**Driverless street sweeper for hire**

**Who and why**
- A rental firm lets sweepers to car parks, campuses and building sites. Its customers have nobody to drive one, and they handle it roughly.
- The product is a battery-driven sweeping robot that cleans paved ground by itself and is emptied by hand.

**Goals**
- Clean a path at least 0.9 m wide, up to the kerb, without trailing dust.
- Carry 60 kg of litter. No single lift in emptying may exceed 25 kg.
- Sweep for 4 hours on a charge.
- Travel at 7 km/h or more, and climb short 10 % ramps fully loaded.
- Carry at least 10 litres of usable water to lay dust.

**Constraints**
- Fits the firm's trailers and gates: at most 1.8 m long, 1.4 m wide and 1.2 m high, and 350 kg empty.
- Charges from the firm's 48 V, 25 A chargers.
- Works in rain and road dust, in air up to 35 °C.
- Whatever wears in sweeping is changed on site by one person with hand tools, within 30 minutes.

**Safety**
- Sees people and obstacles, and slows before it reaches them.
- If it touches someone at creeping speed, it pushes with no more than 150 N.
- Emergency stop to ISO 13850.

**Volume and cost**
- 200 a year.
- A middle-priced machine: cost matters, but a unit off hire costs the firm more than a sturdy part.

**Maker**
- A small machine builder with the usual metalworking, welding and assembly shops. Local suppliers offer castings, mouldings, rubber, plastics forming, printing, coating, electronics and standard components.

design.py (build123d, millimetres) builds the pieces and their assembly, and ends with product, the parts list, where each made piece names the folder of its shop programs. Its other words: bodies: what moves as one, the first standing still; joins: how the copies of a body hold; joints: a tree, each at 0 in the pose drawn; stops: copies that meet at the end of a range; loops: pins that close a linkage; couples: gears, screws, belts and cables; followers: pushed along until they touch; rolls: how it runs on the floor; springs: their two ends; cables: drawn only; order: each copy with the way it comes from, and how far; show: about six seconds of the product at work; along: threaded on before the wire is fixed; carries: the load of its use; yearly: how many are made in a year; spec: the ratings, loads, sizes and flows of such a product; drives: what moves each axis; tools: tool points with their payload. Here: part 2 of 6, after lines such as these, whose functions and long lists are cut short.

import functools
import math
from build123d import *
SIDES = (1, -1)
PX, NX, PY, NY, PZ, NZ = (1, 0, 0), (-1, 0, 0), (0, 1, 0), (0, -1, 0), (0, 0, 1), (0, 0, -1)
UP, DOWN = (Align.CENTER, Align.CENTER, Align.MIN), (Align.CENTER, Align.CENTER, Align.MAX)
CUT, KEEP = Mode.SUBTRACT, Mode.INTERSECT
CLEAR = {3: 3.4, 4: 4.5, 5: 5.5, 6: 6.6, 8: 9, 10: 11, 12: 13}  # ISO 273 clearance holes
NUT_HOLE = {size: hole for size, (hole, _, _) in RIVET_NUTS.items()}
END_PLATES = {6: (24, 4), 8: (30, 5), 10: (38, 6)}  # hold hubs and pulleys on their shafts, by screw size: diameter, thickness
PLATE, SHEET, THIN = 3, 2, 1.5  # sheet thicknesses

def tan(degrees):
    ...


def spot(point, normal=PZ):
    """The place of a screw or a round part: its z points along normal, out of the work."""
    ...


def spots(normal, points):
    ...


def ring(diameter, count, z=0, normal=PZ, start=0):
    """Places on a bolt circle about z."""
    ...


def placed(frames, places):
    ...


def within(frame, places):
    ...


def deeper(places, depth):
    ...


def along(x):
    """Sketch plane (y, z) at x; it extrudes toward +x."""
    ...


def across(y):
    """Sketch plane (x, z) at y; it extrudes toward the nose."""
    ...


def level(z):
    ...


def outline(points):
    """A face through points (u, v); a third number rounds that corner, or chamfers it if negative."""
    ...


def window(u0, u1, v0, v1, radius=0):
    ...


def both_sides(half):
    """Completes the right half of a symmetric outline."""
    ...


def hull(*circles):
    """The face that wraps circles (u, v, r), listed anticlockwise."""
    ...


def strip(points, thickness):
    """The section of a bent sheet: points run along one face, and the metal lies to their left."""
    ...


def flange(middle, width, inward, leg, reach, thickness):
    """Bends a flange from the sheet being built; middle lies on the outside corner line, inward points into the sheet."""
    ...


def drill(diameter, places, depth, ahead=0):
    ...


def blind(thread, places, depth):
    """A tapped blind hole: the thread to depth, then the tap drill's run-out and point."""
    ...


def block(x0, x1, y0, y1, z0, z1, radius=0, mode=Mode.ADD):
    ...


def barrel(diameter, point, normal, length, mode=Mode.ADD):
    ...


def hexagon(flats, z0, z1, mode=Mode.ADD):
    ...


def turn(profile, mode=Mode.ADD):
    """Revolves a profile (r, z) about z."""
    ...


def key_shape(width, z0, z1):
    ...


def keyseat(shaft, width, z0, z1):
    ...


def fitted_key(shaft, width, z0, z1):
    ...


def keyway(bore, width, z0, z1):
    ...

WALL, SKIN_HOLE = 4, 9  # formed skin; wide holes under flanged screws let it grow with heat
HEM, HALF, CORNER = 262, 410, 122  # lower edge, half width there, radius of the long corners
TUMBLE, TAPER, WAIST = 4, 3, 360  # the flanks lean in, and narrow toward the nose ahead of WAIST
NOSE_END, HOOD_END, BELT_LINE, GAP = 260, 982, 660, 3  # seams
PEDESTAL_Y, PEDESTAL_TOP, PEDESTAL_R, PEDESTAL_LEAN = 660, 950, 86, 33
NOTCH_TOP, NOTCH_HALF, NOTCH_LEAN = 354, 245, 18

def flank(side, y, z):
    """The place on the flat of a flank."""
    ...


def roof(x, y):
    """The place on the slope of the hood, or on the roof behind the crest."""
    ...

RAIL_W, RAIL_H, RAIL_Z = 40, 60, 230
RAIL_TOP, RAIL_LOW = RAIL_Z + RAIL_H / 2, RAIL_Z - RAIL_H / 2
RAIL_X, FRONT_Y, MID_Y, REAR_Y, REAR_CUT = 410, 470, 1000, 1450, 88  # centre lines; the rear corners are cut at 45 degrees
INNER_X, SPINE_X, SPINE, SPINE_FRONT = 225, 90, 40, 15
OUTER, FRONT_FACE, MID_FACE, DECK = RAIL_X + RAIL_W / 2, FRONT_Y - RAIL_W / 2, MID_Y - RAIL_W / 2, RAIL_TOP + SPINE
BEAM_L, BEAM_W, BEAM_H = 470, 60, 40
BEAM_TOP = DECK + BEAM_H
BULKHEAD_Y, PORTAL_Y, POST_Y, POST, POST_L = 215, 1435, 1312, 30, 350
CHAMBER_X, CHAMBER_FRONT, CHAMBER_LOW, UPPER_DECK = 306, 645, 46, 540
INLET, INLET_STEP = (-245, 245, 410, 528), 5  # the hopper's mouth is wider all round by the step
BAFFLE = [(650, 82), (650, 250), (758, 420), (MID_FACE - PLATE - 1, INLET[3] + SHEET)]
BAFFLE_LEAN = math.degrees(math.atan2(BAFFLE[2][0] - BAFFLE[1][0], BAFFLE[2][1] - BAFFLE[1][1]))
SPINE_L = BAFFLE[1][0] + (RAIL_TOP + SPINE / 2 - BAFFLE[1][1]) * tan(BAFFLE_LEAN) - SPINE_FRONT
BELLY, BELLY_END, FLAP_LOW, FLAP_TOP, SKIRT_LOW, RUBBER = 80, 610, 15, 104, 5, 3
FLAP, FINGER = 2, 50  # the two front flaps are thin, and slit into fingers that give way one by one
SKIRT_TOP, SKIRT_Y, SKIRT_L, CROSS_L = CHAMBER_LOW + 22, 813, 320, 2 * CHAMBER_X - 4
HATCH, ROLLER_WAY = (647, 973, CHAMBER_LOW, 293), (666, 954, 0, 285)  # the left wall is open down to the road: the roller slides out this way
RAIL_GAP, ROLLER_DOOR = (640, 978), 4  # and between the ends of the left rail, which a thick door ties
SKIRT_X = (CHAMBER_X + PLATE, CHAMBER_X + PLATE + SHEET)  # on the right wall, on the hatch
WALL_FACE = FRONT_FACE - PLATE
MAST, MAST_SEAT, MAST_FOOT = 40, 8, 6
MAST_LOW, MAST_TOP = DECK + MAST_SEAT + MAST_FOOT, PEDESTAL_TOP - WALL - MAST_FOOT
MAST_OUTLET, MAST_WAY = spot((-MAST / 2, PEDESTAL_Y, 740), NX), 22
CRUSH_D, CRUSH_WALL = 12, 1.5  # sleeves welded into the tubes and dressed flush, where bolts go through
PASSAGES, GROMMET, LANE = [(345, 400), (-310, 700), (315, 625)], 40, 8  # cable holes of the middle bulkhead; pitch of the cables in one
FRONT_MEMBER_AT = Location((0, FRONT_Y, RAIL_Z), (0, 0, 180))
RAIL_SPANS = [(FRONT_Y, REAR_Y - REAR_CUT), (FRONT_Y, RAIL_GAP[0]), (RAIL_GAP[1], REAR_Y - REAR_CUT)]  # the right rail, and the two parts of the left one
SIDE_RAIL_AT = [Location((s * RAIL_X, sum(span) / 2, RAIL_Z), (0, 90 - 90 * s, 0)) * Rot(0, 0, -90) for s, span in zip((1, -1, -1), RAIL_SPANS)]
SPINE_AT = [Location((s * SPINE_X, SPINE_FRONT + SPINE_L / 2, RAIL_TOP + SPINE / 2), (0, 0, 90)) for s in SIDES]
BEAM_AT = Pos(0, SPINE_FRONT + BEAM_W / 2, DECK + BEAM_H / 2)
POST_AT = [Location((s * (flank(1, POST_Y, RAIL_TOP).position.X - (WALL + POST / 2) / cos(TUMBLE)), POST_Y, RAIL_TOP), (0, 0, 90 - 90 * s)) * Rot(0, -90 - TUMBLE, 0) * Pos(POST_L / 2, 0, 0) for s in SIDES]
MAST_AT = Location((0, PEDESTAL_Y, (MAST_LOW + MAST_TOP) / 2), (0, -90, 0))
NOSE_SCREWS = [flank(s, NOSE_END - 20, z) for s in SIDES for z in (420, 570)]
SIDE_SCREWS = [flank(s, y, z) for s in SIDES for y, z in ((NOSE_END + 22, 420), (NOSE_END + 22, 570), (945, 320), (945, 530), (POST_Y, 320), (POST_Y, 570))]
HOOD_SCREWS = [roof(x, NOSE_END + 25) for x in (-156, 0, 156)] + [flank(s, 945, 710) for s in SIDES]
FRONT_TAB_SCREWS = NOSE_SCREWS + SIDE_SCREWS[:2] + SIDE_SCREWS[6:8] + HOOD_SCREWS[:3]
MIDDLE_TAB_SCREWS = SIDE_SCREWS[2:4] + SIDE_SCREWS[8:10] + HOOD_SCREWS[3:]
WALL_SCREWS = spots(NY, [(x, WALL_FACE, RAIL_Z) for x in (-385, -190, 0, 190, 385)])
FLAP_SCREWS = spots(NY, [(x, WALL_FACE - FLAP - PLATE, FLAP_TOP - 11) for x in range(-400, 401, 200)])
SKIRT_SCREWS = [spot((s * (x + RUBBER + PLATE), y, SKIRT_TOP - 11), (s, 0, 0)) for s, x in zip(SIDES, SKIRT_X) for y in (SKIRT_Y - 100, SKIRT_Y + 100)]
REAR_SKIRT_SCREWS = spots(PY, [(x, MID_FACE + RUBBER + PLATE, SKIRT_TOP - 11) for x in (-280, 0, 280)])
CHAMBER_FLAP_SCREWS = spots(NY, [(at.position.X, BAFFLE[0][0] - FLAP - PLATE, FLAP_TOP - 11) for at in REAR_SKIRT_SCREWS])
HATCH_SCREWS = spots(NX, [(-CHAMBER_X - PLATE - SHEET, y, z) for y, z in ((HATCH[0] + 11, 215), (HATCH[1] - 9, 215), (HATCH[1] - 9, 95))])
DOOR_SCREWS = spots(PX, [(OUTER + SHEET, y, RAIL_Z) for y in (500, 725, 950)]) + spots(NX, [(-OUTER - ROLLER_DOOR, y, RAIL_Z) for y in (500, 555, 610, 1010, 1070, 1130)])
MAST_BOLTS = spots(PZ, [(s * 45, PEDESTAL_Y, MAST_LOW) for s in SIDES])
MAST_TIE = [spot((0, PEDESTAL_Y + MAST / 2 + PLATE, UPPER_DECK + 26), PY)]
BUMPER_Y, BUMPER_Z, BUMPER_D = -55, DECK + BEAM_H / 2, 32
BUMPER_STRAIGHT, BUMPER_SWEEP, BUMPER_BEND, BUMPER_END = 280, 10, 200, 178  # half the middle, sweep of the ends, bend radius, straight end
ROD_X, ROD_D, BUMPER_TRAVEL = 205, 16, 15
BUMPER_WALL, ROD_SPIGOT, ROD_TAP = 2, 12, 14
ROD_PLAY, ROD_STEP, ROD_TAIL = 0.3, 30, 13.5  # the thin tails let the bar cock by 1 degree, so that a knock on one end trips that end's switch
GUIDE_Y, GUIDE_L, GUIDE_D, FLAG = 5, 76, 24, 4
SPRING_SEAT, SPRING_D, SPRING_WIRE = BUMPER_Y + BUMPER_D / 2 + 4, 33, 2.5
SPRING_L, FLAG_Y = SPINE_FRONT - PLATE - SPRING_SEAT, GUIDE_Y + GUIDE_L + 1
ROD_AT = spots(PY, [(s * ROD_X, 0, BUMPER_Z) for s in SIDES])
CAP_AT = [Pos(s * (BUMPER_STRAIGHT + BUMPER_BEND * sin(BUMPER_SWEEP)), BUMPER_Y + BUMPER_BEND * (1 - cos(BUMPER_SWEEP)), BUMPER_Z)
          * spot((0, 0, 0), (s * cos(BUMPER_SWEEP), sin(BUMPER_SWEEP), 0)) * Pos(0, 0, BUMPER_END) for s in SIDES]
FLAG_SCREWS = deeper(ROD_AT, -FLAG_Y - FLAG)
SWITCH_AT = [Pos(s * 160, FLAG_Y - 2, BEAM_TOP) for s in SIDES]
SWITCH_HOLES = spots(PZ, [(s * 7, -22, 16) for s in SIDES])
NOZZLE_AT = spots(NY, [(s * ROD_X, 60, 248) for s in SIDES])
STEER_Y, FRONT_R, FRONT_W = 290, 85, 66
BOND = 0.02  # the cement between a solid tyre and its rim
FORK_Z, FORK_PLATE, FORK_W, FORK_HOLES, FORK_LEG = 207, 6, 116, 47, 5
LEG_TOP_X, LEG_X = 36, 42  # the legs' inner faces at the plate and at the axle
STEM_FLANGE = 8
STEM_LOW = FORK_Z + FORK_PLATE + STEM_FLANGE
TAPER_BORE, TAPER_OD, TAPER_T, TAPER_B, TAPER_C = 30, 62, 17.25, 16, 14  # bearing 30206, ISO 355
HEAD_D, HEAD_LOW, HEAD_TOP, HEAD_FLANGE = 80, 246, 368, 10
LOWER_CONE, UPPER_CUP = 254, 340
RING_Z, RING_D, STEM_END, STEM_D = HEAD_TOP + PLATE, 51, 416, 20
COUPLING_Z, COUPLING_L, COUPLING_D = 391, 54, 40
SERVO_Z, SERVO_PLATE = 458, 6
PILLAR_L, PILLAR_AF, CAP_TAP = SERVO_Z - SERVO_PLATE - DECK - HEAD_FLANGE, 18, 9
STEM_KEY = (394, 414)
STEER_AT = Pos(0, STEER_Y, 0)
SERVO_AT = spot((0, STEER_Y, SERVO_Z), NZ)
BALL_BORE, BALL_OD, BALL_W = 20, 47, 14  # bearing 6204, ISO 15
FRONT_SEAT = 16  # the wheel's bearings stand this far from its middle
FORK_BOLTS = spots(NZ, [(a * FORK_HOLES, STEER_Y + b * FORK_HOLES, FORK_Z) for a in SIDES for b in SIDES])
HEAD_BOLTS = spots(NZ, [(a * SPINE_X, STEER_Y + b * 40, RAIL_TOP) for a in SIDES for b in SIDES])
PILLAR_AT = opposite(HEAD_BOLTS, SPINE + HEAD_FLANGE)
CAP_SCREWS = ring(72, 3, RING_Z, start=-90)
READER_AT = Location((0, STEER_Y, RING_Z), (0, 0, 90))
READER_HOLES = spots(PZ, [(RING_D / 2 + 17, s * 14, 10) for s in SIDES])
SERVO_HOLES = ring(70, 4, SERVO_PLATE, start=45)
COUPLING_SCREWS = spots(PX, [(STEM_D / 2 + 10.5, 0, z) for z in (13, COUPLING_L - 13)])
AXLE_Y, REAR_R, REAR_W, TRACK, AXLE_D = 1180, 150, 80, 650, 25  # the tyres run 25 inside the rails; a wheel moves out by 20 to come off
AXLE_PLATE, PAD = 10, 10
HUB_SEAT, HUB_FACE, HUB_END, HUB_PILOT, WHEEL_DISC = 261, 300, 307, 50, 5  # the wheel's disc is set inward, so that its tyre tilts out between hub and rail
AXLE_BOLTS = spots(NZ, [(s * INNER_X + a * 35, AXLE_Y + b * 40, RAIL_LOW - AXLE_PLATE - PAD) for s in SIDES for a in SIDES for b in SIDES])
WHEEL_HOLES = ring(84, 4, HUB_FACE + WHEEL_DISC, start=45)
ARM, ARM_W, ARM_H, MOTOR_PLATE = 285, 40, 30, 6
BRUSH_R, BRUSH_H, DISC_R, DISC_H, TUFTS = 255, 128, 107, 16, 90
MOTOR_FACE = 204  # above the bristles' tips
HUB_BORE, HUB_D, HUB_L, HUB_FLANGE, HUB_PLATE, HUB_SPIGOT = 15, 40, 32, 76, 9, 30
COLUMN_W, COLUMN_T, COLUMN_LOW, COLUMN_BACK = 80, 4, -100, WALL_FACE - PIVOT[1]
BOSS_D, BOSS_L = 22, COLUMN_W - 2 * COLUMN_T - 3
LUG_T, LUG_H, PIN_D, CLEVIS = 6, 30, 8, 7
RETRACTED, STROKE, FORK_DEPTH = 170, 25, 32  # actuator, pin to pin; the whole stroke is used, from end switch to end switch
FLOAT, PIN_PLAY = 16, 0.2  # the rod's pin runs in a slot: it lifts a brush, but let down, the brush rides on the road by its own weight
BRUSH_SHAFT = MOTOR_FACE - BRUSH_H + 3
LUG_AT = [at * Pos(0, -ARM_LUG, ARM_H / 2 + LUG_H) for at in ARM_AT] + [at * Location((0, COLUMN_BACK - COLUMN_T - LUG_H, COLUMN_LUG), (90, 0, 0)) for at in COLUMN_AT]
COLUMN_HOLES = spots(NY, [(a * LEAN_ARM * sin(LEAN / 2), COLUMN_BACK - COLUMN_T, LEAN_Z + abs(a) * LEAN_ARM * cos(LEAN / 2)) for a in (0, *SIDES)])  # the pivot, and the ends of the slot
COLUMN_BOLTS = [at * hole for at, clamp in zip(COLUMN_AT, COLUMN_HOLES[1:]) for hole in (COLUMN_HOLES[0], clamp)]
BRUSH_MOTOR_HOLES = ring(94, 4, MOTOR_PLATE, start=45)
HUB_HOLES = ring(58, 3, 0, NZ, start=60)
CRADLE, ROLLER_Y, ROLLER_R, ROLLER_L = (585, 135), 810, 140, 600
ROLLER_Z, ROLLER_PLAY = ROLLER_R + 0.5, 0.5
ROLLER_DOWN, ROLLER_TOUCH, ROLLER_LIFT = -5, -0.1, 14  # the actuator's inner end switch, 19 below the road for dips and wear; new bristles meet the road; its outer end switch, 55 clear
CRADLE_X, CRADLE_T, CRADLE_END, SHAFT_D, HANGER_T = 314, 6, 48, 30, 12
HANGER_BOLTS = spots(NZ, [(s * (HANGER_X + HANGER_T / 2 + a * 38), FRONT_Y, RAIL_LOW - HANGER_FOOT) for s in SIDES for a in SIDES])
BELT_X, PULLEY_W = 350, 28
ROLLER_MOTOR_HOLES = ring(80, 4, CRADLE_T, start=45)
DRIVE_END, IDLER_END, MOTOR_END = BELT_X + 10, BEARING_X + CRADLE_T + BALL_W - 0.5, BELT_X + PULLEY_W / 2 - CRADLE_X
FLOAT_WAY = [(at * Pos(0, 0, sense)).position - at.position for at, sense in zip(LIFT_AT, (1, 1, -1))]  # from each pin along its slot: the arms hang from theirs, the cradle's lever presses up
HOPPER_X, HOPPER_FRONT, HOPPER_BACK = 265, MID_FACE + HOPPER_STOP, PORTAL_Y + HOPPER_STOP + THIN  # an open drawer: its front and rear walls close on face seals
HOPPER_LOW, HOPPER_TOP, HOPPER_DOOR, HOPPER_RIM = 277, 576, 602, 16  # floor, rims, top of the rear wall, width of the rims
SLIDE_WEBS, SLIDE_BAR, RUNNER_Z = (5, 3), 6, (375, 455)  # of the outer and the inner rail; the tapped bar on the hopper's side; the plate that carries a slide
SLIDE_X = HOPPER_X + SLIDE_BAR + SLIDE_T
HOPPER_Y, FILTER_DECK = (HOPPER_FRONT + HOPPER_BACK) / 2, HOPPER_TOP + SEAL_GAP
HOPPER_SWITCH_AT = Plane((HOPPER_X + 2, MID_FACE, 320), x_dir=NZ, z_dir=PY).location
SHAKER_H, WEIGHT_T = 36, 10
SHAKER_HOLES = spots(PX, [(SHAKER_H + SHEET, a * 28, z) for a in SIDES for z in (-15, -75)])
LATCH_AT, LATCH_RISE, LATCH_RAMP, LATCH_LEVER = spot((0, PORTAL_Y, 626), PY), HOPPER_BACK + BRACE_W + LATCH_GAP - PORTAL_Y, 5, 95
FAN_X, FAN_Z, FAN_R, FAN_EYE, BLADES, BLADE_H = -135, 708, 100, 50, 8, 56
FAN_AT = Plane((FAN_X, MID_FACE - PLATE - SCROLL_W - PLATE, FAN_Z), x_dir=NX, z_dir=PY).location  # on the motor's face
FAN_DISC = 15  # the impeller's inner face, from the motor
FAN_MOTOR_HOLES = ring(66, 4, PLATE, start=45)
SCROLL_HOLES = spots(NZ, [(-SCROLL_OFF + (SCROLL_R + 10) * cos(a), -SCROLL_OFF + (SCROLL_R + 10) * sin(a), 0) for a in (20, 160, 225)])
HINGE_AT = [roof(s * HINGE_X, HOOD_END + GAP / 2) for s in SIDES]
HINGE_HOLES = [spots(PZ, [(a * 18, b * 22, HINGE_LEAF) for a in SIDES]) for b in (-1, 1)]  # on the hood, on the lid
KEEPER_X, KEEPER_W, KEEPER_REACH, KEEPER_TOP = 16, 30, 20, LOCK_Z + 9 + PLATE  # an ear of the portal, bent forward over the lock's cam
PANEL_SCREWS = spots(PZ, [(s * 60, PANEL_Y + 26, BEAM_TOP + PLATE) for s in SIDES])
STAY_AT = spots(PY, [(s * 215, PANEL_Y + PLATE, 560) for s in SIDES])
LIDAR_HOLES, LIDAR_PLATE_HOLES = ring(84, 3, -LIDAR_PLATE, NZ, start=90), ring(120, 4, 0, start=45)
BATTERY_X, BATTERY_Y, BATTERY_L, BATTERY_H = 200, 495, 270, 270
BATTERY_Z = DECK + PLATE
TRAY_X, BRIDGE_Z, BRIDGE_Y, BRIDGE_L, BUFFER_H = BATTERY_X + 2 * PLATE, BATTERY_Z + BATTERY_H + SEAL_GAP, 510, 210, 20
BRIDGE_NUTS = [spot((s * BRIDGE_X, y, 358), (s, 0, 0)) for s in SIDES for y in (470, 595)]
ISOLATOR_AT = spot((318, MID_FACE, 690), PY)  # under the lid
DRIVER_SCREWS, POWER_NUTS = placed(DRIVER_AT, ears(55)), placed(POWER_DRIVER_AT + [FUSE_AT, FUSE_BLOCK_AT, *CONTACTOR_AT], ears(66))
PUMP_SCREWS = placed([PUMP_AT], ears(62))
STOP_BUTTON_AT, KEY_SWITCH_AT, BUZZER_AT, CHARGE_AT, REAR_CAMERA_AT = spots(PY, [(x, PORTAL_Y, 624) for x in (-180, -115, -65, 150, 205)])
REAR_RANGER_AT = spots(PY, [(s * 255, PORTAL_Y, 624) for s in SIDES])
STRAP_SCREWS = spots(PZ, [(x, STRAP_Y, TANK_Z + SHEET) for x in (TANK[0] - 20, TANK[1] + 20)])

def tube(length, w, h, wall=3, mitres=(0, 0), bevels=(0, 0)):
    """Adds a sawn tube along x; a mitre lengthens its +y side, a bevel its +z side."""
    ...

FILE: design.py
def make_front_member():
    with BuildPart() as member:
        tube(2 * RAIL_X, RAIL_W, RAIL_H, mitres=(45, 45))
        drill(NUT_HOLE[6], within(FRONT_MEMBER_AT, WALL_SCREWS), 10)
        drill(CRUSH_D + 0.2, within(FRONT_MEMBER_AT, COLUMN_BOLTS + HANGER_BOLTS), 70)
    return member.part


def rail_length(k, mitres, screws):
    with BuildPart() as rail:
        tube(RAIL_SPANS[k][1] - RAIL_SPANS[k][0], RAIL_W, RAIL_H, mitres=mitres)
        drill(NUT_HOLE[6], within(SIDE_RAIL_AT[k], screws), 10)
    return rail.part


def make_side_rail():
    return rail_length(0, (22.5, 45), DOOR_SCREWS[:3])


def make_rail_stub():
    return rail_length(1, (0, 45), DOOR_SCREWS[3:6])


def make_short_rail():
    return rail_length(2, (22.5, 0), DOOR_SCREWS[6:])


def make_corner_tube():
    with BuildPart() as corner:
        tube(REAR_CUT * math.sqrt(2), RAIL_W, RAIL_H, mitres=(22.5, 22.5))
    return corner.part


def cross_member(length, mitre=0):
    tube(length, RAIL_W, RAIL_H, mitres=(mitre, mitre))
    drill(CLEAR[5], [spot((0, 0, -RAIL_H / 2), NZ)], 6)  # vent and drain


def make_middle_member():
    with BuildPart() as member:
        cross_member(2 * RAIL_X - RAIL_W)
    return member.part


def make_rear_member():
    with BuildPart() as member:
        cross_member(2 * (RAIL_X - REAR_CUT), 22.5)
    return member.part


def make_inner_rail():
    with BuildPart() as rail:
        tube(REAR_Y - MID_Y - RAIL_W, RAIL_W, RAIL_H)
    return rail.part


def make_spine():
    with BuildPart() as spine:
        tube(SPINE_L, SPINE, SPINE, bevels=(0, BAFFLE_LEAN))
        drill(CRUSH_D + 0.2, within(SPINE_AT[0], HEAD_BOLTS[:2]), SPINE)
    return spine.part


def make_short_sleeve():
    return sleeve(CRUSH_D, CRUSH_D - 2 * CRUSH_WALL, RAIL_W, 0)


def make_long_sleeve():
    return sleeve(CRUSH_D, CRUSH_D - 2 * CRUSH_WALL, RAIL_H, 0)


def make_front_beam():
    with BuildPart() as beam:
        tube(BEAM_L, BEAM_W, BEAM_H)
        drill(GUIDE_D, within(BEAM_AT, ROD_AT), 0, 100)
        drill(NUT_HOLE[6], within(BEAM_AT, PANEL_SCREWS), 10)
        drill(NUT_HOLE[4], within(BEAM_AT, placed(SWITCH_AT, SWITCH_HOLES)), 24)
    return beam.part


def make_panel_post():
    with BuildPart() as post:
        tube(POST_L, POST, POST, bevels=(-TUMBLE, 0))
        drill(NUT_HOLE[6], within(POST_AT[0], SIDE_SCREWS[4:6]), 10)
    return post.part


def make_mast():
    with BuildPart() as mast:
        tube(MAST_TOP - MAST_LOW, MAST, MAST)
        drill(NUT_HOLE[6], within(MAST_AT, MAST_TIE), 10)
        drill(MAST_WAY, within(MAST_AT, [MAST_OUTLET]), 6)  # the lidar's cable leaves here
    return mast.part


def make_mast_seat():
    with BuildPart() as seat:
        block(-SPINE_X - 10, SPINE_X + 10, PEDESTAL_Y - MAST / 2, PEDESTAL_Y + MAST / 2, DECK, DECK + MAST_SEAT, 3)
        drill(8, MAST_BOLTS, 20)
    return seat.part


def make_mast_foot():
    with BuildPart() as foot:
        block(-62, 62, PEDESTAL_Y - MAST / 2, PEDESTAL_Y + MAST / 2, MAST_LOW - MAST_FOOT, MAST_LOW, 3)
        drill(CLEAR[8], MAST_BOLTS, 10)
    return foot.part


def make_mast_head():
    with BuildPart() as head:
        Cylinder(70, MAST_FOOT, align=DOWN)
        drill(MAST_WAY, [Location()], 10)
        drill(12, LIDAR_HOLES, 10, 10)
        drill(4, LIDAR_PLATE_HOLES, 10)
    return head.part


def make_axle_plate():
    with BuildPart() as plate:
        block(-50, 50, -56, 56, 0, AXLE_PLATE, 6)
        drill(10, within(Pos(INNER_X, AXLE_Y, RAIL_LOW - AXLE_PLATE), AXLE_BOLTS[:4]), 30)
    return plate.part


def make_nose_plate():
    with BuildPart() as plate:
        extrude(across(SPINE_FRONT) * window(-270, 270, DECK, NOTCH_TOP + 10, 8), amount=PLATE)
        drill(GUIDE_D + 0.3, ROD_AT, 0, 30)
    return plate.part


def make_nozzle_bracket():
    with BuildPart() as bracket:
        extrude(outline([(-18, -18, 12), (18, -18, 12), (18, DECK - NOZZLE_AT[0].position.Z), (-18, DECK - NOZZLE_AT[0].position.Z)]), amount=-PLATE)
        drill(CLEAR[12], [Location()], PLATE)
    return bracket.part


def skin_tab(place, y, width, reach):
    """A flange of a bulkhead whose outer face stands at y; it lies against the skin under a screw."""
    seat = Plane(place * Pos(0, 0, -WALL))
    leg = (Vector(PY) - seat.z_dir * seat.z_dir.Y).normalized() * (1 if seat.origin.Y > y else -1)
    flange(seat.origin + leg * ((y - seat.origin.Y) / leg.Y), width, (-seat.z_dir.X, 0, -seat.z_dir.Z), leg, reach, PLATE)


def flank_edge(y, z, radius=0):
    """A corner of a bulkhead, clear of the flank."""
    return (flank(1, y, z).position.X - WALL - 9, z, radius)


def make_front_bulkhead():
    top = roof(0, BULKHEAD_Y).position.Z - WALL - 9
    with BuildPart() as bulkhead:
        half = [(SPINE_X + 35, DECK), (240, 380, 20), flank_edge(BULKHEAD_Y, 380, 8), flank_edge(BULKHEAD_Y, 620, 60), (270, top, 60)]
        extrude(across(BULKHEAD_Y + PLATE) * outline(both_sides(half)), amount=PLATE)
        for place in NOSE_SCREWS:
            skin_tab(place, BULKHEAD_Y, 50, 85)
        skin_tab(HOOD_SCREWS[1], BULKHEAD_Y, 380, 95)
        for opening in ((-190, 190, 580, 685), (-70, 70, 325, 385), (235, 335, 415, 600), (-335, -235, 415, 600)):
            extrude(across(BULKHEAD_Y + PLATE) * window(*opening, 20), amount=PLATE, mode=CUT)
        drill(NUT_HOLE[6], FRONT_TAB_SCREWS, 10)
        drill(NUT_HOLE[5], DRIVER_SCREWS[:6], 10)
        drill(CLEAR[6], STAY_AT, 0, 200)
    return bulkhead.part


def make_middle_bulkhead():
    top = roof(0, MID_FACE).position.Z - WALL - 9
    with BuildPart() as bulkhead:
        half = [(CHAMBER_X + PLATE, CHAMBER_LOW), (CHAMBER_X + PLATE, RAIL_LOW - 40), (RAIL_X - RAIL_W / 2 - 8, RAIL_LOW + 10), (RAIL_X - RAIL_W / 2 - 8, RAIL_TOP + 10),
                flank_edge(MID_FACE, RAIL_TOP + 25), flank_edge(MID_FACE, top, CORNER - 12)]
        extrude(across(MID_FACE) * outline(both_sides(half)), amount=PLATE)
        for place in MIDDLE_TAB_SCREWS:
            skin_tab(place, MID_FACE, 50, 55)
        skin_tab(roof(0, MID_FACE - 20), MID_FACE, 460, 45)
        extrude(across(MID_FACE) * window(*INLET, 15), amount=PLATE, mode=CUT)
        drill(2 * FAN_EYE, [spot((FAN_X, MID_FACE, FAN_Z), PY)], PLATE)
        drill(GROMMET, spots(PY, [(x, MID_FACE, z) for x, z in PASSAGES]), PLATE)
        for s in SIDES:
            extrude(across(MID_FACE) * window(*sorted((s * (SLIDE_X - 0.1), s * (SLIDE_X + PLATE + 0.1))), RUNNER_TAB[0] - 0.1, RUNNER_TAB[1] + 0.1), amount=PLATE, mode=CUT)
        drill(22.3, [ISOLATOR_AT], PLATE)
        drill(NUT_HOLE[4], placed([HOPPER_SWITCH_AT], SWITCH_HOLES), 20)
        drill(NUT_HOLE[6], MIDDLE_TAB_SCREWS, 10)
        drill(NUT_HOLE[6], placed([FAN_AT], SCROLL_HOLES), 90)
        drill(NUT_HOLE[5], placed(HINGE_AT, HINGE_HOLES[0]) + REAR_SKIRT_SCREWS, 12)
    return bulkhead.part


def make_portal():
    with BuildPart() as portal:
        side, rim, runner, (low, high) = HOPPER_X + 7, HOPPER_X + HOPPER_RIM + 4, SLIDE_X + PLATE, RUNNER_Z
        half = [(rim, FILTER_DECK + 1, 3), (rim, HOPPER_TOP - 26, 3), (side, HOPPER_TOP - 36, 3), (side, high + 0.2), (runner, high + 0.2), (runner, low), (side, low),
                (side, RAIL_TOP), (340, RAIL_TOP), (311, FILTER_DECK, 50), (292, BELT_LINE - GAP, 6)]
        extrude(across(PORTAL_Y) * outline(both_sides(half)), amount=PLATE)
        extrude(along(KEEPER_X) * strip([(PORTAL_Y, BELT_LINE - GAP), (PORTAL_Y, KEEPER_TOP), (PORTAL_Y - KEEPER_REACH, KEEPER_TOP)], PLATE), amount=KEEPER_W)
        drill(22.6, [STOP_BUTTON_AT, KEY_SWITCH_AT, BUZZER_AT, *REAR_RANGER_AT], PLATE)  # IEC 60947-5-1: 22.3 to 22.7 once coated
        drill(28.6, [CHARGE_AT], PLATE)
        drill(12.5, [REAR_CAMERA_AT], PLATE)
        drill(CLEAR[8], [LATCH_AT], PLATE)
    return portal.part


def hub_slot():
    """The way of the roller's hubs, in (y, z)."""
    ends = [Vector(ROLLER_Y - CRADLE[0], ROLLER_Z - CRADLE[1]).rotate(Axis.Z, angle) + Vector(*CRADLE) for angle in (ROLLER_DOWN, ROLLER_LIFT)]
    return hull(*[(end.X, end.Y, 32) for end in ends])


def chamber_wall(opening, screws):
    with BuildPart() as wall:
        shape = [(CHAMBER_FRONT, CHAMBER_LOW, 5), (MID_FACE - PLATE, CHAMBER_LOW), (MID_FACE - PLATE, UPPER_DECK), (690, UPPER_DECK), (CHAMBER_FRONT, 330, 40)]
        extrude(Plane.YZ * outline(shape), amount=PLATE / 2, both=True)
        extrude(Plane.YZ * opening, amount=PLATE, both=True, mode=CUT)
        drill(NUT_HOLE[5], screws, 400)
    return wall.part


def make_drive_wall():
    return chamber_wall(hub_slot(), SKIRT_SCREWS[:2])


def make_idler_wall():
    y0, y1, low, high = ROLLER_WAY
    return chamber_wall(outline([(y0, low), (y1, low), (y1, high, ROLLER_R), (y0, high, ROLLER_R)]), HATCH_SCREWS)


def make_hatch():
    y0, y1, low, high = HATCH
    shape = [(y0 + 14, low, 4), (y1, low, 4), (y1, high, 8), (y0, high, 8), (y0, 200, 8), (y0 + 14, 186, 8)]  # it passes the idler arm's end
    with BuildPart() as hatch:  # comes off with the left skirt
        extrude(along(-SKIRT_X[1]) * outline(shape), amount=SHEET)
        extrude(along(-SKIRT_X[1]) * hub_slot(), amount=SHEET, mode=CUT)
        drill(CLEAR[5], HATCH_SCREWS, SHEET)
        drill(NUT_HOLE[5], SKIRT_SCREWS[2:], 12)
    return hatch.part


def make_baffle():
    with BuildPart() as baffle:  # leads the litter over the roller and through the inlet
        extrude(Plane.YZ * strip(BAFFLE[::-1], SHEET), amount=CHAMBER_X, both=True)
        drill(NUT_HOLE[5], CHAMBER_FLAP_SCREWS, 12)
    return baffle.part


def make_upper_deck():
    front = PEDESTAL_Y + MAST / 2
    with BuildPart() as deck:
        extrude(Plane.YZ * strip([(front, UPPER_DECK + 42), (front, UPPER_DECK), (MID_FACE - PLATE, UPPER_DECK)], PLATE), amount=CHAMBER_X + 12, both=True)
        drill(CLEAR[6], MAST_TIE, PLATE)
        drill(NUT_HOLE[6], STRAP_SCREWS, 10)
        drill(NUT_HOLE[5], DRIVER_SCREWS[6:] + PUMP_SCREWS, 10)
    return deck.part


def make_battery_tray():
    half_l, setback = BATTERY_L / 2 + 2 * PLATE + 2, 2 * PLATE
    with BuildPart() as tray:
        block(-TRAY_X + setback, TRAY_X - setback, BATTERY_Y - half_l + setback, BATTERY_Y + half_l - setback, DECK, BATTERY_Z)
        for s in SIDES:
            flange((s * TRAY_X, BATTERY_Y, DECK), 2 * (half_l - setback) - 10, (-s, 0, 0), PZ, 72, PLATE)
            flange((0, BATTERY_Y + s * half_l, DECK), 2 * (TRAY_X - setback) - 10, (0, -s, 0), PZ, 25, PLATE)
        block(-50, 50, BATTERY_Y - 100, BATTERY_Y + 100, DECK, BATTERY_Z, 20, CUT)
        drill(6, BRIDGE_NUTS, 8)  # clinch studs
    return tray.part


def make_front_wall():
    with BuildPart() as wall:
        extrude(Plane.YZ * strip([(WALL_FACE, RAIL_TOP), (WALL_FACE, BELLY), (BELLY_END, BELLY)], PLATE), amount=OUTER - 1, both=True)
        drill(CLEAR[6], WALL_SCREWS, 5)
        drill(CLEAR[8], COLUMN_BOLTS, 10)
        drill(NUT_HOLE[5], FLAP_SCREWS, 12)
    return wall.part


def slat(length, low, high, thickness, holes):
    """A flap or its clamp strip, standing on y = 0 with a row of holes for M5 at z = 0."""
    with BuildPart() as piece:
        extrude(Plane.XZ * window(-length / 2, length / 2, low, high, 3), amount=thickness)
        drill(CLEAR[5], spots(PY, [(x, 0, 0) for x in holes]), thickness)
    return piece.part


def spacing(screws):
    """The places of a row of screws, from its middle."""
    return [(at.position - screws[0].position).length - (screws[-1].position - screws[0].position).length / 2 for at in screws]


def slit_flap(length, low, screws):
    fingers = round(length / FINGER)
    with BuildPart() as flap:
        add(slat(length, low - FLAP_TOP + 11, 11, FLAP, spacing(screws)))
        slits = [Pos(length * (k / fingers - 0.5), 0) * key_shape(FLAP, -FLAP_TOP, -17) for k in range(1, fingers)]
        extrude([Plane.XZ * slit for slit in slits], amount=FLAP, dir=NY, mode=CUT)
    return flap.part


def make_front_flap():
    return slit_flap(2 * OUTER - 10, FLAP_LOW, FLAP_SCREWS)


def make_flap_strip():
    return slat(2 * OUTER - 10, -15, 11, PLATE, spacing(FLAP_SCREWS))


def make_side_skirt():
    return slat(SKIRT_L, SKIRT_LOW - SKIRT_TOP + 11, 11, RUBBER, spacing(SKIRT_SCREWS[:2]))


def make_side_strip():
    return slat(SKIRT_L, -11, 11, PLATE, spacing(SKIRT_SCREWS[:2]))


def make_rear_skirt():
    return slat(CROSS_L, SKIRT_LOW - SKIRT_TOP + 11, 11, RUBBER, spacing(REAR_SKIRT_SCREWS))


def make_chamber_flap():
    """Gives way to bottles and cans, and turns what the roller throws forward up the baffle."""
    return slit_flap(CROSS_L, SKIRT_LOW, CHAMBER_FLAP_SCREWS)


def make_cross_strip():
    return slat(CROSS_L, -11, 11, PLATE, spacing(REAR_SKIRT_SCREWS))


def make_side_door():
    with BuildPart() as door:  # comes off to change the belt
        extrude(Plane.XZ * outline(both_sides([(275, BELLY - RAIL_Z, 20), (275, RAIL_H / 2 - 2, 5)])), amount=SHEET)
        drill(CLEAR[6], spots(PY, [(x, 0, 0) for x in spacing(DOOR_SCREWS[:3])]), SHEET)
    return door.part


def make_roller_door():
    low, high, end = RAIL_LOW + 2, RAIL_TOP - 2, DOOR_SCREWS[-1].position.Y + 20
    shape = [(FRONT_FACE, BELLY, 20), (MID_Y, BELLY, 20), (MID_Y, low, 30), (end, low, 5), (end, high, 5), (FRONT_FACE, high, 5)]
    with BuildPart() as door:  # ties the left rail; while it is off, the right rail and the chamber carry the standing robot
        extrude(along(-OUTER - ROLLER_DOOR) * outline(shape), amount=ROLLER_DOOR)
        drill(CLEAR[6], DOOR_SCREWS[3:], ROLLER_DOOR)
    return door.part


# ================================================================ Bumper
def make_bumper_bar():
    corner = BUMPER_STRAIGHT + BUMPER_BEND * tan(BUMPER_SWEEP / 2)
    right, left = [at.position - Vector(0, BUMPER_Y, BUMPER_Z) for at in CAP_AT]
    with BuildPart() as bar:
        with BuildLine() as path:
            FilletPolyline(left, (-corner, 0), (corner, 0), right, radius=BUMPER_BEND)
        with BuildSketch(Plane(path.line @ 0, z_dir=path.line % 0)):
            Circle(BUMPER_D / 2)
            Circle(BUMPER_D / 2 - BUMPER_WALL, mode=CUT)
        sweep()
        drill(ROD_SPIGOT + 0.3, spots(PY, [(s * ROD_X, BUMPER_D / 2, 0) for s in SIDES]), 8)
    return bar.part


def make_bumper_rod():
    bar, stop, r = SPRING_SEAT - 4, GUIDE_Y - 1 - BUMPER_TRAVEL, (ROD_D - ROD_PLAY) / 2
    with BuildPart() as rod:
        turn([(0, bar - 6), (ROD_SPIGOT / 2, bar - 6, -0.5), (ROD_SPIGOT / 2, bar), (17, bar, -0.5), (17, SPRING_SEAT, -0.5), (12, SPRING_SEAT), (12, stop, -0.5), (r, stop),
              (r, ROD_STEP), (ROD_TAIL / 2, ROD_STEP + 4), (ROD_TAIL / 2, FLAG_Y, -0.5), (0, FLAG_Y)])
        blind(6, [Pos(0, 0, FLAG_Y)], ROD_TAP)
    return rod.part


def sleeve(outer, bore, length, chamfer=0.5):
    with BuildPart() as piece:
        turn([(bore / 2, 0, -chamfer), (outer / 2, 0, -chamfer), (outer / 2, length, -chamfer), (bore / 2, length, -chamfer)])
    return piece.part


def make_rod_guide():
    return sleeve(GUIDE_D - 0.2, ROD_D + 2, GUIDE_L)


def make_bumper_flag():
    with BuildPart() as flag:  # ties the rods, and covers the switches until the bumper is pushed
        half = [(ROD_X + 17, BUMPER_Z - 15, 8), (ROD_X + 17, BEAM_TOP + 20, 8), (130, BEAM_TOP + 20, 8), (110, BUMPER_Z + 15, 8)]
        extrude(across(FLAG_Y + FLAG) * outline(both_sides(half)), amount=FLAG)
        drill(CLEAR[6], FLAG_SCREWS, FLAG)
    return flag.part


def make_bumper_spring():
    """Five working coils, 2.8 N/mm, 9 shorter than free; drawn as its envelope"""
    return sleeve(SPRING_D, SPRING_D - 2 * SPRING_WIRE, SPRING_L, 0)


def make_bumper_cap():
    with BuildPart() as cap:
        turn([(BUMPER_D / 2 - 0.2, -20), (BUMPER_D / 2 + 1.5, -20), (BUMPER_D / 2 + 1.5, 8, 7), (0, 8), (0, 0), (BUMPER_D / 2 - 0.2, 0)])
    return cap.part


def make_proximity_switch():
    with BuildPart() as switch:
        block(-13, 13, -34, 0, 0, 16, 2)
        drill(CLEAR[4], SWITCH_HOLES, 16)
    return switch.part


# ================================================================ Steering
def make_fork_plate():
    with BuildPart() as plate:
        block(-FORK_W / 2, FORK_W / 2, -FORK_W / 2, FORK_W / 2, FORK_Z, FORK_Z + FORK_PLATE, 10)
        drill(CLEAR[8], within(STEER_AT, FORK_BOLTS), FORK_PLATE)
    return plate.part


def make_fork_leg():
    with BuildPart() as leg:
        extrude(Plane.XZ * strip([(LEG_TOP_X, FORK_Z), (LEG_TOP_X, FORK_Z - 28), (LEG_X, FRONT_R + 50), (LEG_X, FRONT_R - 24)], FORK_LEG), amount=35, both=True)
        extrude(along(0) * outline(both_sides([(20, FRONT_R - 24, 16), (35, FRONT_R + 30, 20), (35, FORK_Z)])), amount=60, mode=KEEP)
        drill(12.5, [spot((0, 0, FRONT_R), NX)], 60)
    return leg.part


def make_stem_flange():
    with BuildPart() as plate:
        block(-FORK_W / 2, FORK_W / 2, -FORK_W / 2, FORK_W / 2, STEM_LOW - STEM_FLANGE, STEM_LOW, 10)
        drill(30.4, [Pos(0, 0, STEM_LOW)], STEM_FLANGE)
        drill(8, within(STEER_AT, FORK_BOLTS), 20)
    return plate.part


STEM_RELIEF = (13.8, UPPER_CUP + TAPER_T - 4, UPPER_CUP + TAPER_T - 1)  # of the M30 x 1.5 thread: radius, from, to


def make_stem():
    seat, (relief, low, high), end = TAPER_BORE / 2, STEM_RELIEF, STEM_D / 2 - 0.01
    tight = (TAPER_BORE + 0.016) / 2  # m5 under the lower cone; the upper one slides, to be set
    with BuildPart() as stem:
        turn([(0, STEM_LOW - 5), (15, STEM_LOW - 5, -0.5), (15, STEM_LOW), (22, STEM_LOW), (22, HEAD_LOW - 4, -1), (20, HEAD_LOW - 4), (20, LOWER_CONE, -1),
              (tight, LOWER_CONE), (tight, LOWER_CONE + TAPER_B), (seat, LOWER_CONE + TAPER_B + 1), (seat, low), (relief, low), (relief, high), (seat, high), (seat, RING_Z, -1), (end, RING_Z), (end, STEM_END, -1), (0, STEM_END)])
        keyseat(STEM_D, 6, *STEM_KEY)
    return stem.part


def make_steering_head():
    outer, seat, low = HEAD_D / 2, (TAPER_OD - 0.024) / 2, LOWER_CONE + TAPER_T  # N7 seats
    with BuildPart() as head:
        turn([(seat, HEAD_LOW, -1), (outer - 0.5, HEAD_LOW, -1), (outer - 0.5, HEAD_TOP, -0.5), (seat, HEAD_TOP, -0.5), (seat, UPPER_CUP), (27, UPPER_CUP), (27, low), (seat, low)])
        blind(4, deeper(CAP_SCREWS, PLATE), CAP_TAP)
    return head.part


def make_head_flange():
    with BuildPart() as plate:
        block(-SPINE_X - 20, SPINE_X + 20, -58, 58, DECK, DECK + HEAD_FLANGE, 10)
        drill(HEAD_D - 0.6, [Pos(0, 0, DECK + HEAD_FLANGE)], HEAD_FLANGE)
        drill(CLEAR[8], within(STEER_AT, PILLAR_AT), HEAD_FLANGE)
    return plate.part


def make_head_cap():
    with BuildPart() as cap:
        extrude(level(HEAD_TOP) * hull((0, 0, HEAD_D / 2 + 2), (16, 46, 8), (-16, 46, 8)), amount=PLATE)
        drill(RING_D + 2, [Pos(0, 0, RING_Z)], PLATE)
        drill(CLEAR[4], CAP_SCREWS, PLATE)
        drill(3, within(STEER_AT, placed([READER_AT], READER_HOLES)), 15)
    return cap.part


def make_coupling():
    with BuildPart() as coupling:
        add(sleeve(COUPLING_D - 1, STEM_D, COUPLING_L))
        keyway(STEM_D, 6, 0, COUPLING_L)
        drill(6, COUPLING_SCREWS, 10)
    return coupling.part


def bar_ends(length):
    return [Pos(0, 0, length), spot((0, 0, 0), NZ)]


def spacer_bar(flats, length, thread):
    with BuildPart() as bar:
        hexagon(flats, 0, length)
        blind(thread, bar_ends(length), 2.5 * thread)
    return bar.part


def make_pillar():
    return spacer_bar(PILLAR_AF, PILLAR_L, 8)

def make_servo_plate():
    with BuildPart() as plate:
        block(-SPINE_X - 15, SPINE_X + 15, -55, 55, 0, SERVO_PLATE, 12)
        drill(60.2, [Pos(0, 0, SERVO_PLATE)], SERVO_PLATE)  # pilot of an 80 frame planetary gearbox
        drill(CLEAR[6], SERVO_HOLES, SERVO_PLATE)
        drill(CLEAR[8], within(SERVO_AT, PILLAR_AT), 0, 200)
    return plate.part


def make_axle_sleeve():
    end, seat = LEG_X - 0.3, BALL_BORE / 2
    with BuildPart() as axle:
        turn([(6.25, -end), (seat, -end, -0.6), (seat, -FRONT_SEAT), (13, -FRONT_SEAT, -0.3), (13, FRONT_SEAT, -0.3), (seat, FRONT_SEAT), (seat, end, -0.6), (6.25, end)])
    return axle.part


def make_axle_spacer():
    return sleeve(27, BALL_BORE + 0.2, LEG_X - FRONT_SEAT - BALL_W, 0.3)


def make_front_tyre():
    with BuildPart() as tyre:
        turn([(60 + BOND, -FRONT_W / 2), (FRONT_R - 6, -FRONT_W / 2, 9), (FRONT_R, -12, 40), (FRONT_R, 12, 40), (FRONT_R - 6, FRONT_W / 2, 9), (60 + BOND, FRONT_W / 2)])
    return tyre.part


def make_front_rim():
    face, seat = FRONT_SEAT + BALL_W, (BALL_OD - 0.02) / 2  # N7 seat
    half = [(FRONT_SEAT, 20.5), (FRONT_SEAT, seat), (face, seat, -0.5), (face, 32), (6, 35, 4), (6, 52, 4), (face, 55), (face, 60)]
    with BuildPart() as rim:
        turn([(r, z, *rest) for z, r, *rest in both_sides(half)])
    return rim.part


def make_taper_cup():
    with BuildPart() as cup:
        turn([(24.7, 0), (TAPER_OD / 2, 0, 1), (TAPER_OD / 2, TAPER_C), (28.2, TAPER_C)])
    return cup.part


def make_taper_cone():
    low = TAPER_T - TAPER_B
    with BuildPart() as cone:  # inner ring, with rollers and cage as one body
        turn([(TAPER_BORE / 2, low), (20, low), (20, 2.5), (25.28, 2.5), (28.03, 13.5), (22, 15), (22, TAPER_T), (TAPER_BORE / 2, TAPER_T, 1)])
    return cone.part


def make_stem_seal():
    with BuildPart() as seal:
        turn([(20, 0), (TAPER_OD / 2, 0), (TAPER_OD / 2, 7), (29, 7), (29, 2), (23, 2), (23, 6), (20, 6)])
    return seal.part


def make_stem_nut():
    with BuildPart() as nut:
        turn([(15, 0), (19, 0), (22.5, 2), (22.5, 7), (15, 7)])
        with PolarLocations(22.5, 4):
            Box(4, 5, 20, mode=CUT)
    return nut.part


RING_SCREW = spot((STEM_D / 2 - 0.01 + 6, 0, 14), PX)


def make_encoder_ring():
    with BuildPart() as magnet:
        turn([(STEM_D / 2, 0), (RING_D / 2, 0), (RING_D / 2, 10), (16, 10), (16, 18), (STEM_D / 2, 18)])
        drill(4, [RING_SCREW], 8, 2)
    return magnet.part


def make_encoder_reader():
    with BuildPart() as reader:
        block(RING_D / 2 + 0.2, RING_D / 2 + 25, -17.5, 17.5, 0, 10, 2)
        drill(CLEAR[3], READER_HOLES, 10)
    return reader.part


# ================================================================ Motors: the face is z = 0, the shaft points to +z
def motor_face(shaft, holes, thread, depth=14):
    drill(shaft + 0.1, [Location()], 20, 10)
    drill(thread, [Pos(at.position.X, at.position.Y, 0) for at in holes], depth)


def motor_shaft(collar, seat, d, end, key):
    """An output shaft with its collar, fitted key and M6 end hole."""
    with BuildPart() as shaft:
        turn([(0, -20), (collar / 2, -20), (collar / 2, seat), (d / 2 - 0.01, seat), (d / 2 - 0.01, end, -0.5), (0, end)])
        fitted_key(d, key, seat + 3, end - 3)
        drill(6, [Pos(0, 0, end)], 16)
    return shaft.part


def make_steering_servo():
    with BuildPart() as servo:
        turn([(0, 3), (30, 3, -0.5), (30, 0), (40, 0, -1), (40, -80), (0, -80)])
        block(-40, 40, -40, 40, -100, -80, 8)
        block(-30, 30, -30, 30, -200, -100, 6)
        block(-12, 12, -44, -28, -190, -160, 3)  # power and encoder plugs
        motor_face(25, SERVO_HOLES, 6)
    return servo.part


def make_servo_shaft():
    end = SERVO_Z - STEM_END - 2
    with BuildPart() as shaft:
        turn([(0, -20), (12.5, -20), (12.5, 5), (STEM_D / 2 - 0.01, 5), (STEM_D / 2 - 0.01, end, -1), (0, end)])
        fitted_key(STEM_D, 6, end - 24, end - 3)
    return shaft.part


def make_brush_motor():
    with BuildPart() as motor:
        block(-40, 40, -40, 40, -60, 0, 6)
        turn([(0, 4), (17, 4, -0.5), (17, 0), (38, 0), (38, -150, 6), (0, -150)])
        barrel(16, (0, -34, -125), NY, 16)  # cable gland
        motor_face(18, BRUSH_MOTOR_HOLES, 6, 16)
    return motor.part


def make_brush_shaft():
    return motor_shaft(18, MOTOR_FACE - BRUSH_H - HUB_L, HUB_BORE, BRUSH_SHAFT, 5)


def make_roller_motor():
    with BuildPart() as motor:
        turn([(0, 3), (25, 3, -0.5), (25, 0), (50, 0, -1), (50, -20), (47, -20), (47, -165), (50, -165), (50, -185, 5), (0, -185)])
        with Locations((0, 0, -92)), PolarLocations(48, 24):
            Box(4, 4, 145)  # cooling ribs
        barrel(20, (0, 0, -185), NZ, 12)
        motor_face(17, ROLLER_MOTOR_HOLES, 6)
    return motor.part


def make_roller_motor_shaft():
    return motor_shaft(17, BELT_X - PULLEY_W / 2 - 1.5 - CRADLE_X, 14, MOTOR_END, 5)


def make_fan_motor():
    with BuildPart() as motor:
        turn([(0, 2), (20, 2), (20, 0), (41, 0, -1), (41, -14), (39, -14), (39, -106), (41, -106), (41, -120, 5), (0, -120)])
        barrel(14, (0, 0, -120), NZ, 10)
        motor_face(18, FAN_MOTOR_HOLES, 5, 12)
    return motor.part


def make_fan_shaft():
    return motor_shaft(18, FAN_DISC - 4, HUB_BORE, FAN_DISC + HUB_L - 1, 5)


def make_shaker_motor():
    with BuildPart() as motor:
        turn([(0, 0), (30, 0, 3), (30, -90, 3), (0, -90)])
        block(24, SHAKER_H, -36, 36, -84, -6)
        drill(5, deeper(SHAKER_HOLES, SHEET), 10)
        drill(8.08, [Location()], 20)
    return motor.part


def make_shaker_shaft():
    with BuildPart() as shaft:
        barrel(7.98, (0, 0, -20), PZ, 42)
        block(-5, -3.5, -5, 5, 5, 22, mode=CUT)  # flat for the set screw
    return shaft.part


WEIGHT_SCREW = spot((-9.5, 0, WEIGHT_T / 2), NX)


def make_shaker_weight():
    with BuildPart() as weight:
        extrude(hull((0, 0, 11), (12, 0, 17)), amount=WEIGHT_T)
        drill(8, [Location()], 0, WEIGHT_T)
        drill(4, [WEIGHT_SCREW], 7, 3)
    return weight.part


def make_lift_case():
    top = RETRACTED - FORK_DEPTH - 4
    with BuildPart() as case:
        extrude(level(14) * hull((0, 0, 22), (-38, 0, 22)), amount=30)  # gearbox
        barrel(34, (-38, 0, 44), PZ, 58)  # motor
        turn([(0, 44), (16.5, 44), (16.5, top - 14), (18, top - 14), (18, top, -1), (0, top)])
        extrude(Plane.XZ * outline([(-10, -10, 9.9), (10, -10, 9.9), (10, 14), (-10, 14)]), amount=10, both=True)
        block(-12, 12, -CLEVIS / 2, CLEVIS / 2, -12, 12, mode=CUT)
        barrel(PIN_D + 0.04, (0, -11, 0), PY, 22, CUT)
        barrel(10, (-44, 0, 14), NZ, 10)  # cable gland
        barrel(20.1, (0, 0, 42), PZ, top, CUT)
    return case.part


def make_lift_rod():
    with BuildPart() as rod:
        turn([(0, 44), (10, 44), (10, RETRACTED + 10, -2), (0, RETRACTED + 10)])
        block(-12, 12, -CLEVIS / 2, CLEVIS / 2, RETRACTED - FORK_DEPTH, RETRACTED + 12, mode=CUT)
        barrel(PIN_D + 0.04, (0, -11, RETRACTED), PY, 22, CUT)
    return rod.part


def end_plate(screw):
    return sleeve(END_PLATES[screw][0], CLEAR[screw], END_PLATES[screw][1], 0)


def make_end_plate():
    return end_plate(6)


def make_roller_end_plate():
    return end_plate(8)


def make_axle_end_plate():
    return end_plate(10)


# ================================================================ Rear axle
def make_transaxle():
    pad = RAIL_LOW - AXLE_PLATE - REAR_R
    with BuildPart() as axle:
        barrel(50, (4 - HUB_SEAT, 0, 0), PX, 2 * HUB_SEAT - 8)
        extrude(Plane.YZ * hull((0, 0, 85), (115, 0, 66)), amount=45, both=True)  # gear case
        fillet(axle.edges().filter_by(lambda edge: abs(abs(edge.center().X) - 45) < 0.1 and edge.length > 100 and edge.distance_to((edge.center().X, 0, 0)) > 40), 12)
        barrel(124, (45, 115, 0), PX, 150)  # motor
        barrel(100, (-45, 115, 0), NX, 60)  # brake and encoder
        block(-96, -88, 150, 270, -8, 8, 3)  # hand release of the brake, reached under the tail; drawn fast
        block(95, 155, 170, 190, -22, 22, 4)  # terminal box
        for s in SIDES:
            block(s * INNER_X - 47, s * INNER_X + 47, -54, 54, pad - PAD, pad, 6)
            block(s * INNER_X - 20, s * INNER_X + 20, -20, 20, 0, pad - PAD)
            barrel(32.1, (s * HUB_SEAT, 0, 0), (-s, 0, 0), 100, CUT)
        drill(CLEAR[10], within(Pos(0, AXLE_Y, REAR_R), AXLE_BOLTS), PAD)
    return axle.part


def make_half_shaft():
    with BuildPart() as shaft:
        turn([(0, HUB_SEAT - 100), (16, HUB_SEAT - 100), (16, HUB_SEAT), (AXLE_D / 2 - 0.01, HUB_SEAT), (AXLE_D / 2 - 0.01, HUB_END - 1, -1), (0, HUB_END - 1)])
        fitted_key(AXLE_D, 8, HUB_SEAT + 3, HUB_END - 4)
        drill(10, [Pos(0, 0, HUB_END - 1)], 26)
    return shaft.part


def make_rear_hub():
    pilot = HUB_PILOT / 2 - 0.05
    with BuildPart() as hub:
        turn([(AXLE_D / 2, HUB_SEAT, -0.8), (24, HUB_SEAT, -1), (24, HUB_FACE - 12), (54, HUB_FACE - 12, -1), (54, HUB_FACE, -1), (pilot, HUB_FACE), (pilot, HUB_END, -1), (AXLE_D / 2, HUB_END, -0.5)])
        keyway(AXLE_D, 8, HUB_SEAT, HUB_END)
        drill(10, WHEEL_HOLES, 20)
    return hub.part


def make_rear_tyre():
    middle = TRACK / 2
    with BuildPart() as tyre:
        low, high, seat = middle - REAR_W / 2, middle + REAR_W / 2, 110 + BOND
        turn([(seat, low), (REAR_R, low, 14), (REAR_R, high, 14), (seat, high)])
        for z in (middle - 14, middle + 14):
            turn([(REAR_R - 5, z - 2.5), (REAR_R + 1, z - 3.5), (REAR_R + 1, z + 3.5), (REAR_R - 5, z + 2.5)], CUT)
    return tyre.part


def make_rear_rim():
    low, high = (TRACK - REAR_W) / 2 + 2, (TRACK + REAR_W) / 2 - 2
    with BuildPart() as rim:
        turn([(HUB_PILOT / 2, HUB_FACE), (107, HUB_FACE), (107, low), (110, low), (110, high), (107, high), (107, HUB_FACE + WHEEL_DISC), (HUB_PILOT / 2, HUB_FACE + WHEEL_DISC)])
        drill(CLEAR[10], WHEEL_HOLES, WHEEL_DISC)
        drill(30, ring(160, 6, HUB_FACE + WHEEL_DISC), WHEEL_DISC)
    return rim.part


# ================================================================ Side brushes
def make_brush_column():
    half = COLUMN_W / 2
    with BuildPart() as column:
        extrude(level(COLUMN_LOW) * strip([(half, -22), (half, COLUMN_BACK), (-half, COLUMN_BACK), (-half, -22)], COLUMN_T), amount=160 - COLUMN_LOW)
        side_view = [(COLUMN_BACK, COLUMN_LOW), (COLUMN_BACK, 160), (22, 160, 5), (22, 110, 30), (-22, 20, 20), (-22, -20, 20), (22, COLUMN_LOW, 5)]
        extrude(Plane.YZ * outline(side_view), amount=half, both=True, mode=KEEP)
        barrel(12, (-half, 0, 0), PX, COLUMN_W, CUT)
        drill(8.2, COLUMN_HOLES[:1], COLUMN_T)
        slot = hull(*[(end.position.X - s * (CLEAR[8] - 8) / 2, end.position.Z, CLEAR[8] / 2) for s, end in zip(SIDES, COLUMN_HOLES[1:])])
        extrude(across(COLUMN_BACK) * slot, amount=COLUMN_T, mode=CUT)
    return column.part


def welded_lug(foot, hole):
    with BuildPart() as lug:
        extrude(Plane.YZ * hull((0, 0, 9), *[(y, -LUG_H - 5, 5) for y in foot]), amount=LUG_T / 2, both=True)
        split(bisect_by=level(-LUG_H), keep=Keep.TOP)
        barrel(hole, (-LUG_T, 0, 0), PX, 2 * LUG_T, CUT)
    return lug.part


def make_lug():
    return welded_lug((-20, 20), PIN_D)


def float_slot(pin, way):
    """The two ends (y, z) of the slot in which a lift's pin runs; the pin bears on the first."""
    return [(pin[0] + run * way.Y, pin[1] + run * way.Z) for run in (PIN_PLAY / 2, FLOAT)]


def slotted_plate(shape, slot):
    extrude(Plane.YZ * shape, amount=LUG_T / 2, both=True)
    extrude(Plane.YZ * hull(*[(*end, (PIN_D + PIN_PLAY) / 2) for end in slot]), amount=LUG_T, both=True, mode=CUT)


def make_arm_lug():
    slot = float_slot((0, 0), (LUG_AT[0].inverse() * Pos(LUG_AT[0].position + FLOAT_WAY[0])).position)
    with BuildPart() as lug:
        slotted_plate(hull(*[(*end, 10) for end in slot], (-34, -LUG_H - 5, 5), (20, -LUG_H - 5, 5)), slot)
        split(bisect_by=level(-LUG_H), keep=Keep.TOP)
    return lug.part


def make_strut_lug():
    return welded_lug((-4, 30), 5)


ARM_TUBE = ARM - 52 + 22  # from the motor to 22 behind the pivot


def make_arm_tube():
    with BuildPart() as arm:
        tube(ARM_TUBE, ARM_W, ARM_H, SHEET)
        barrel(BOSS_D, (ARM_TUBE / 2 - 22, -ARM_W, 0), PY, 2 * ARM_W, CUT)
    return arm.part


def make_arm_boss():
    return sleeve(BOSS_D - 0.2, 14, BOSS_L)


def make_motor_plate():
    with BuildPart() as plate:
        extrude(outline(both_sides([(28, -115, 8), (44, -48, 20), (44, 44, 10)])), amount=MOTOR_PLATE)
        drill(34.3, [Pos(0, 0, MOTOR_PLATE)], MOTOR_PLATE)  # pilot of an 80 frame gearhead
        drill(CLEAR[6], BRUSH_MOTOR_HOLES, MOTOR_PLATE)
    return plate.part


def make_flange_hub():
    with BuildPart() as hub:  # carries a side brush or the fan's impeller
        turn([(HUB_BORE / 2, -4, -0.4), (HUB_SPIGOT / 2, -4, -0.5), (HUB_SPIGOT / 2, 0), (HUB_FLANGE / 2, 0, -0.5), (HUB_FLANGE / 2, HUB_PLATE, -1), (HUB_D / 2, HUB_PLATE), (HUB_D / 2, HUB_L, -1.5), (HUB_BORE / 2, HUB_L, -0.4)])
        keyway(HUB_BORE, 5, -4, HUB_L)
        drill(6, HUB_HOLES, HUB_PLATE)
    return hub.part


def make_brush_disc():
    low = BRUSH_H - DISC_H
    with BuildPart() as disc:
        turn([(HUB_SPIGOT / 2 + 0.2, low), (DISC_R + 4, low), (DISC_R - 4, BRUSH_H - 3, 5), (50, BRUSH_H), (HUB_SPIGOT / 2 + 0.2, BRUSH_H)])
        drill(CLEAR[6], deeper(HUB_HOLES, low), DISC_H)
    return disc.part
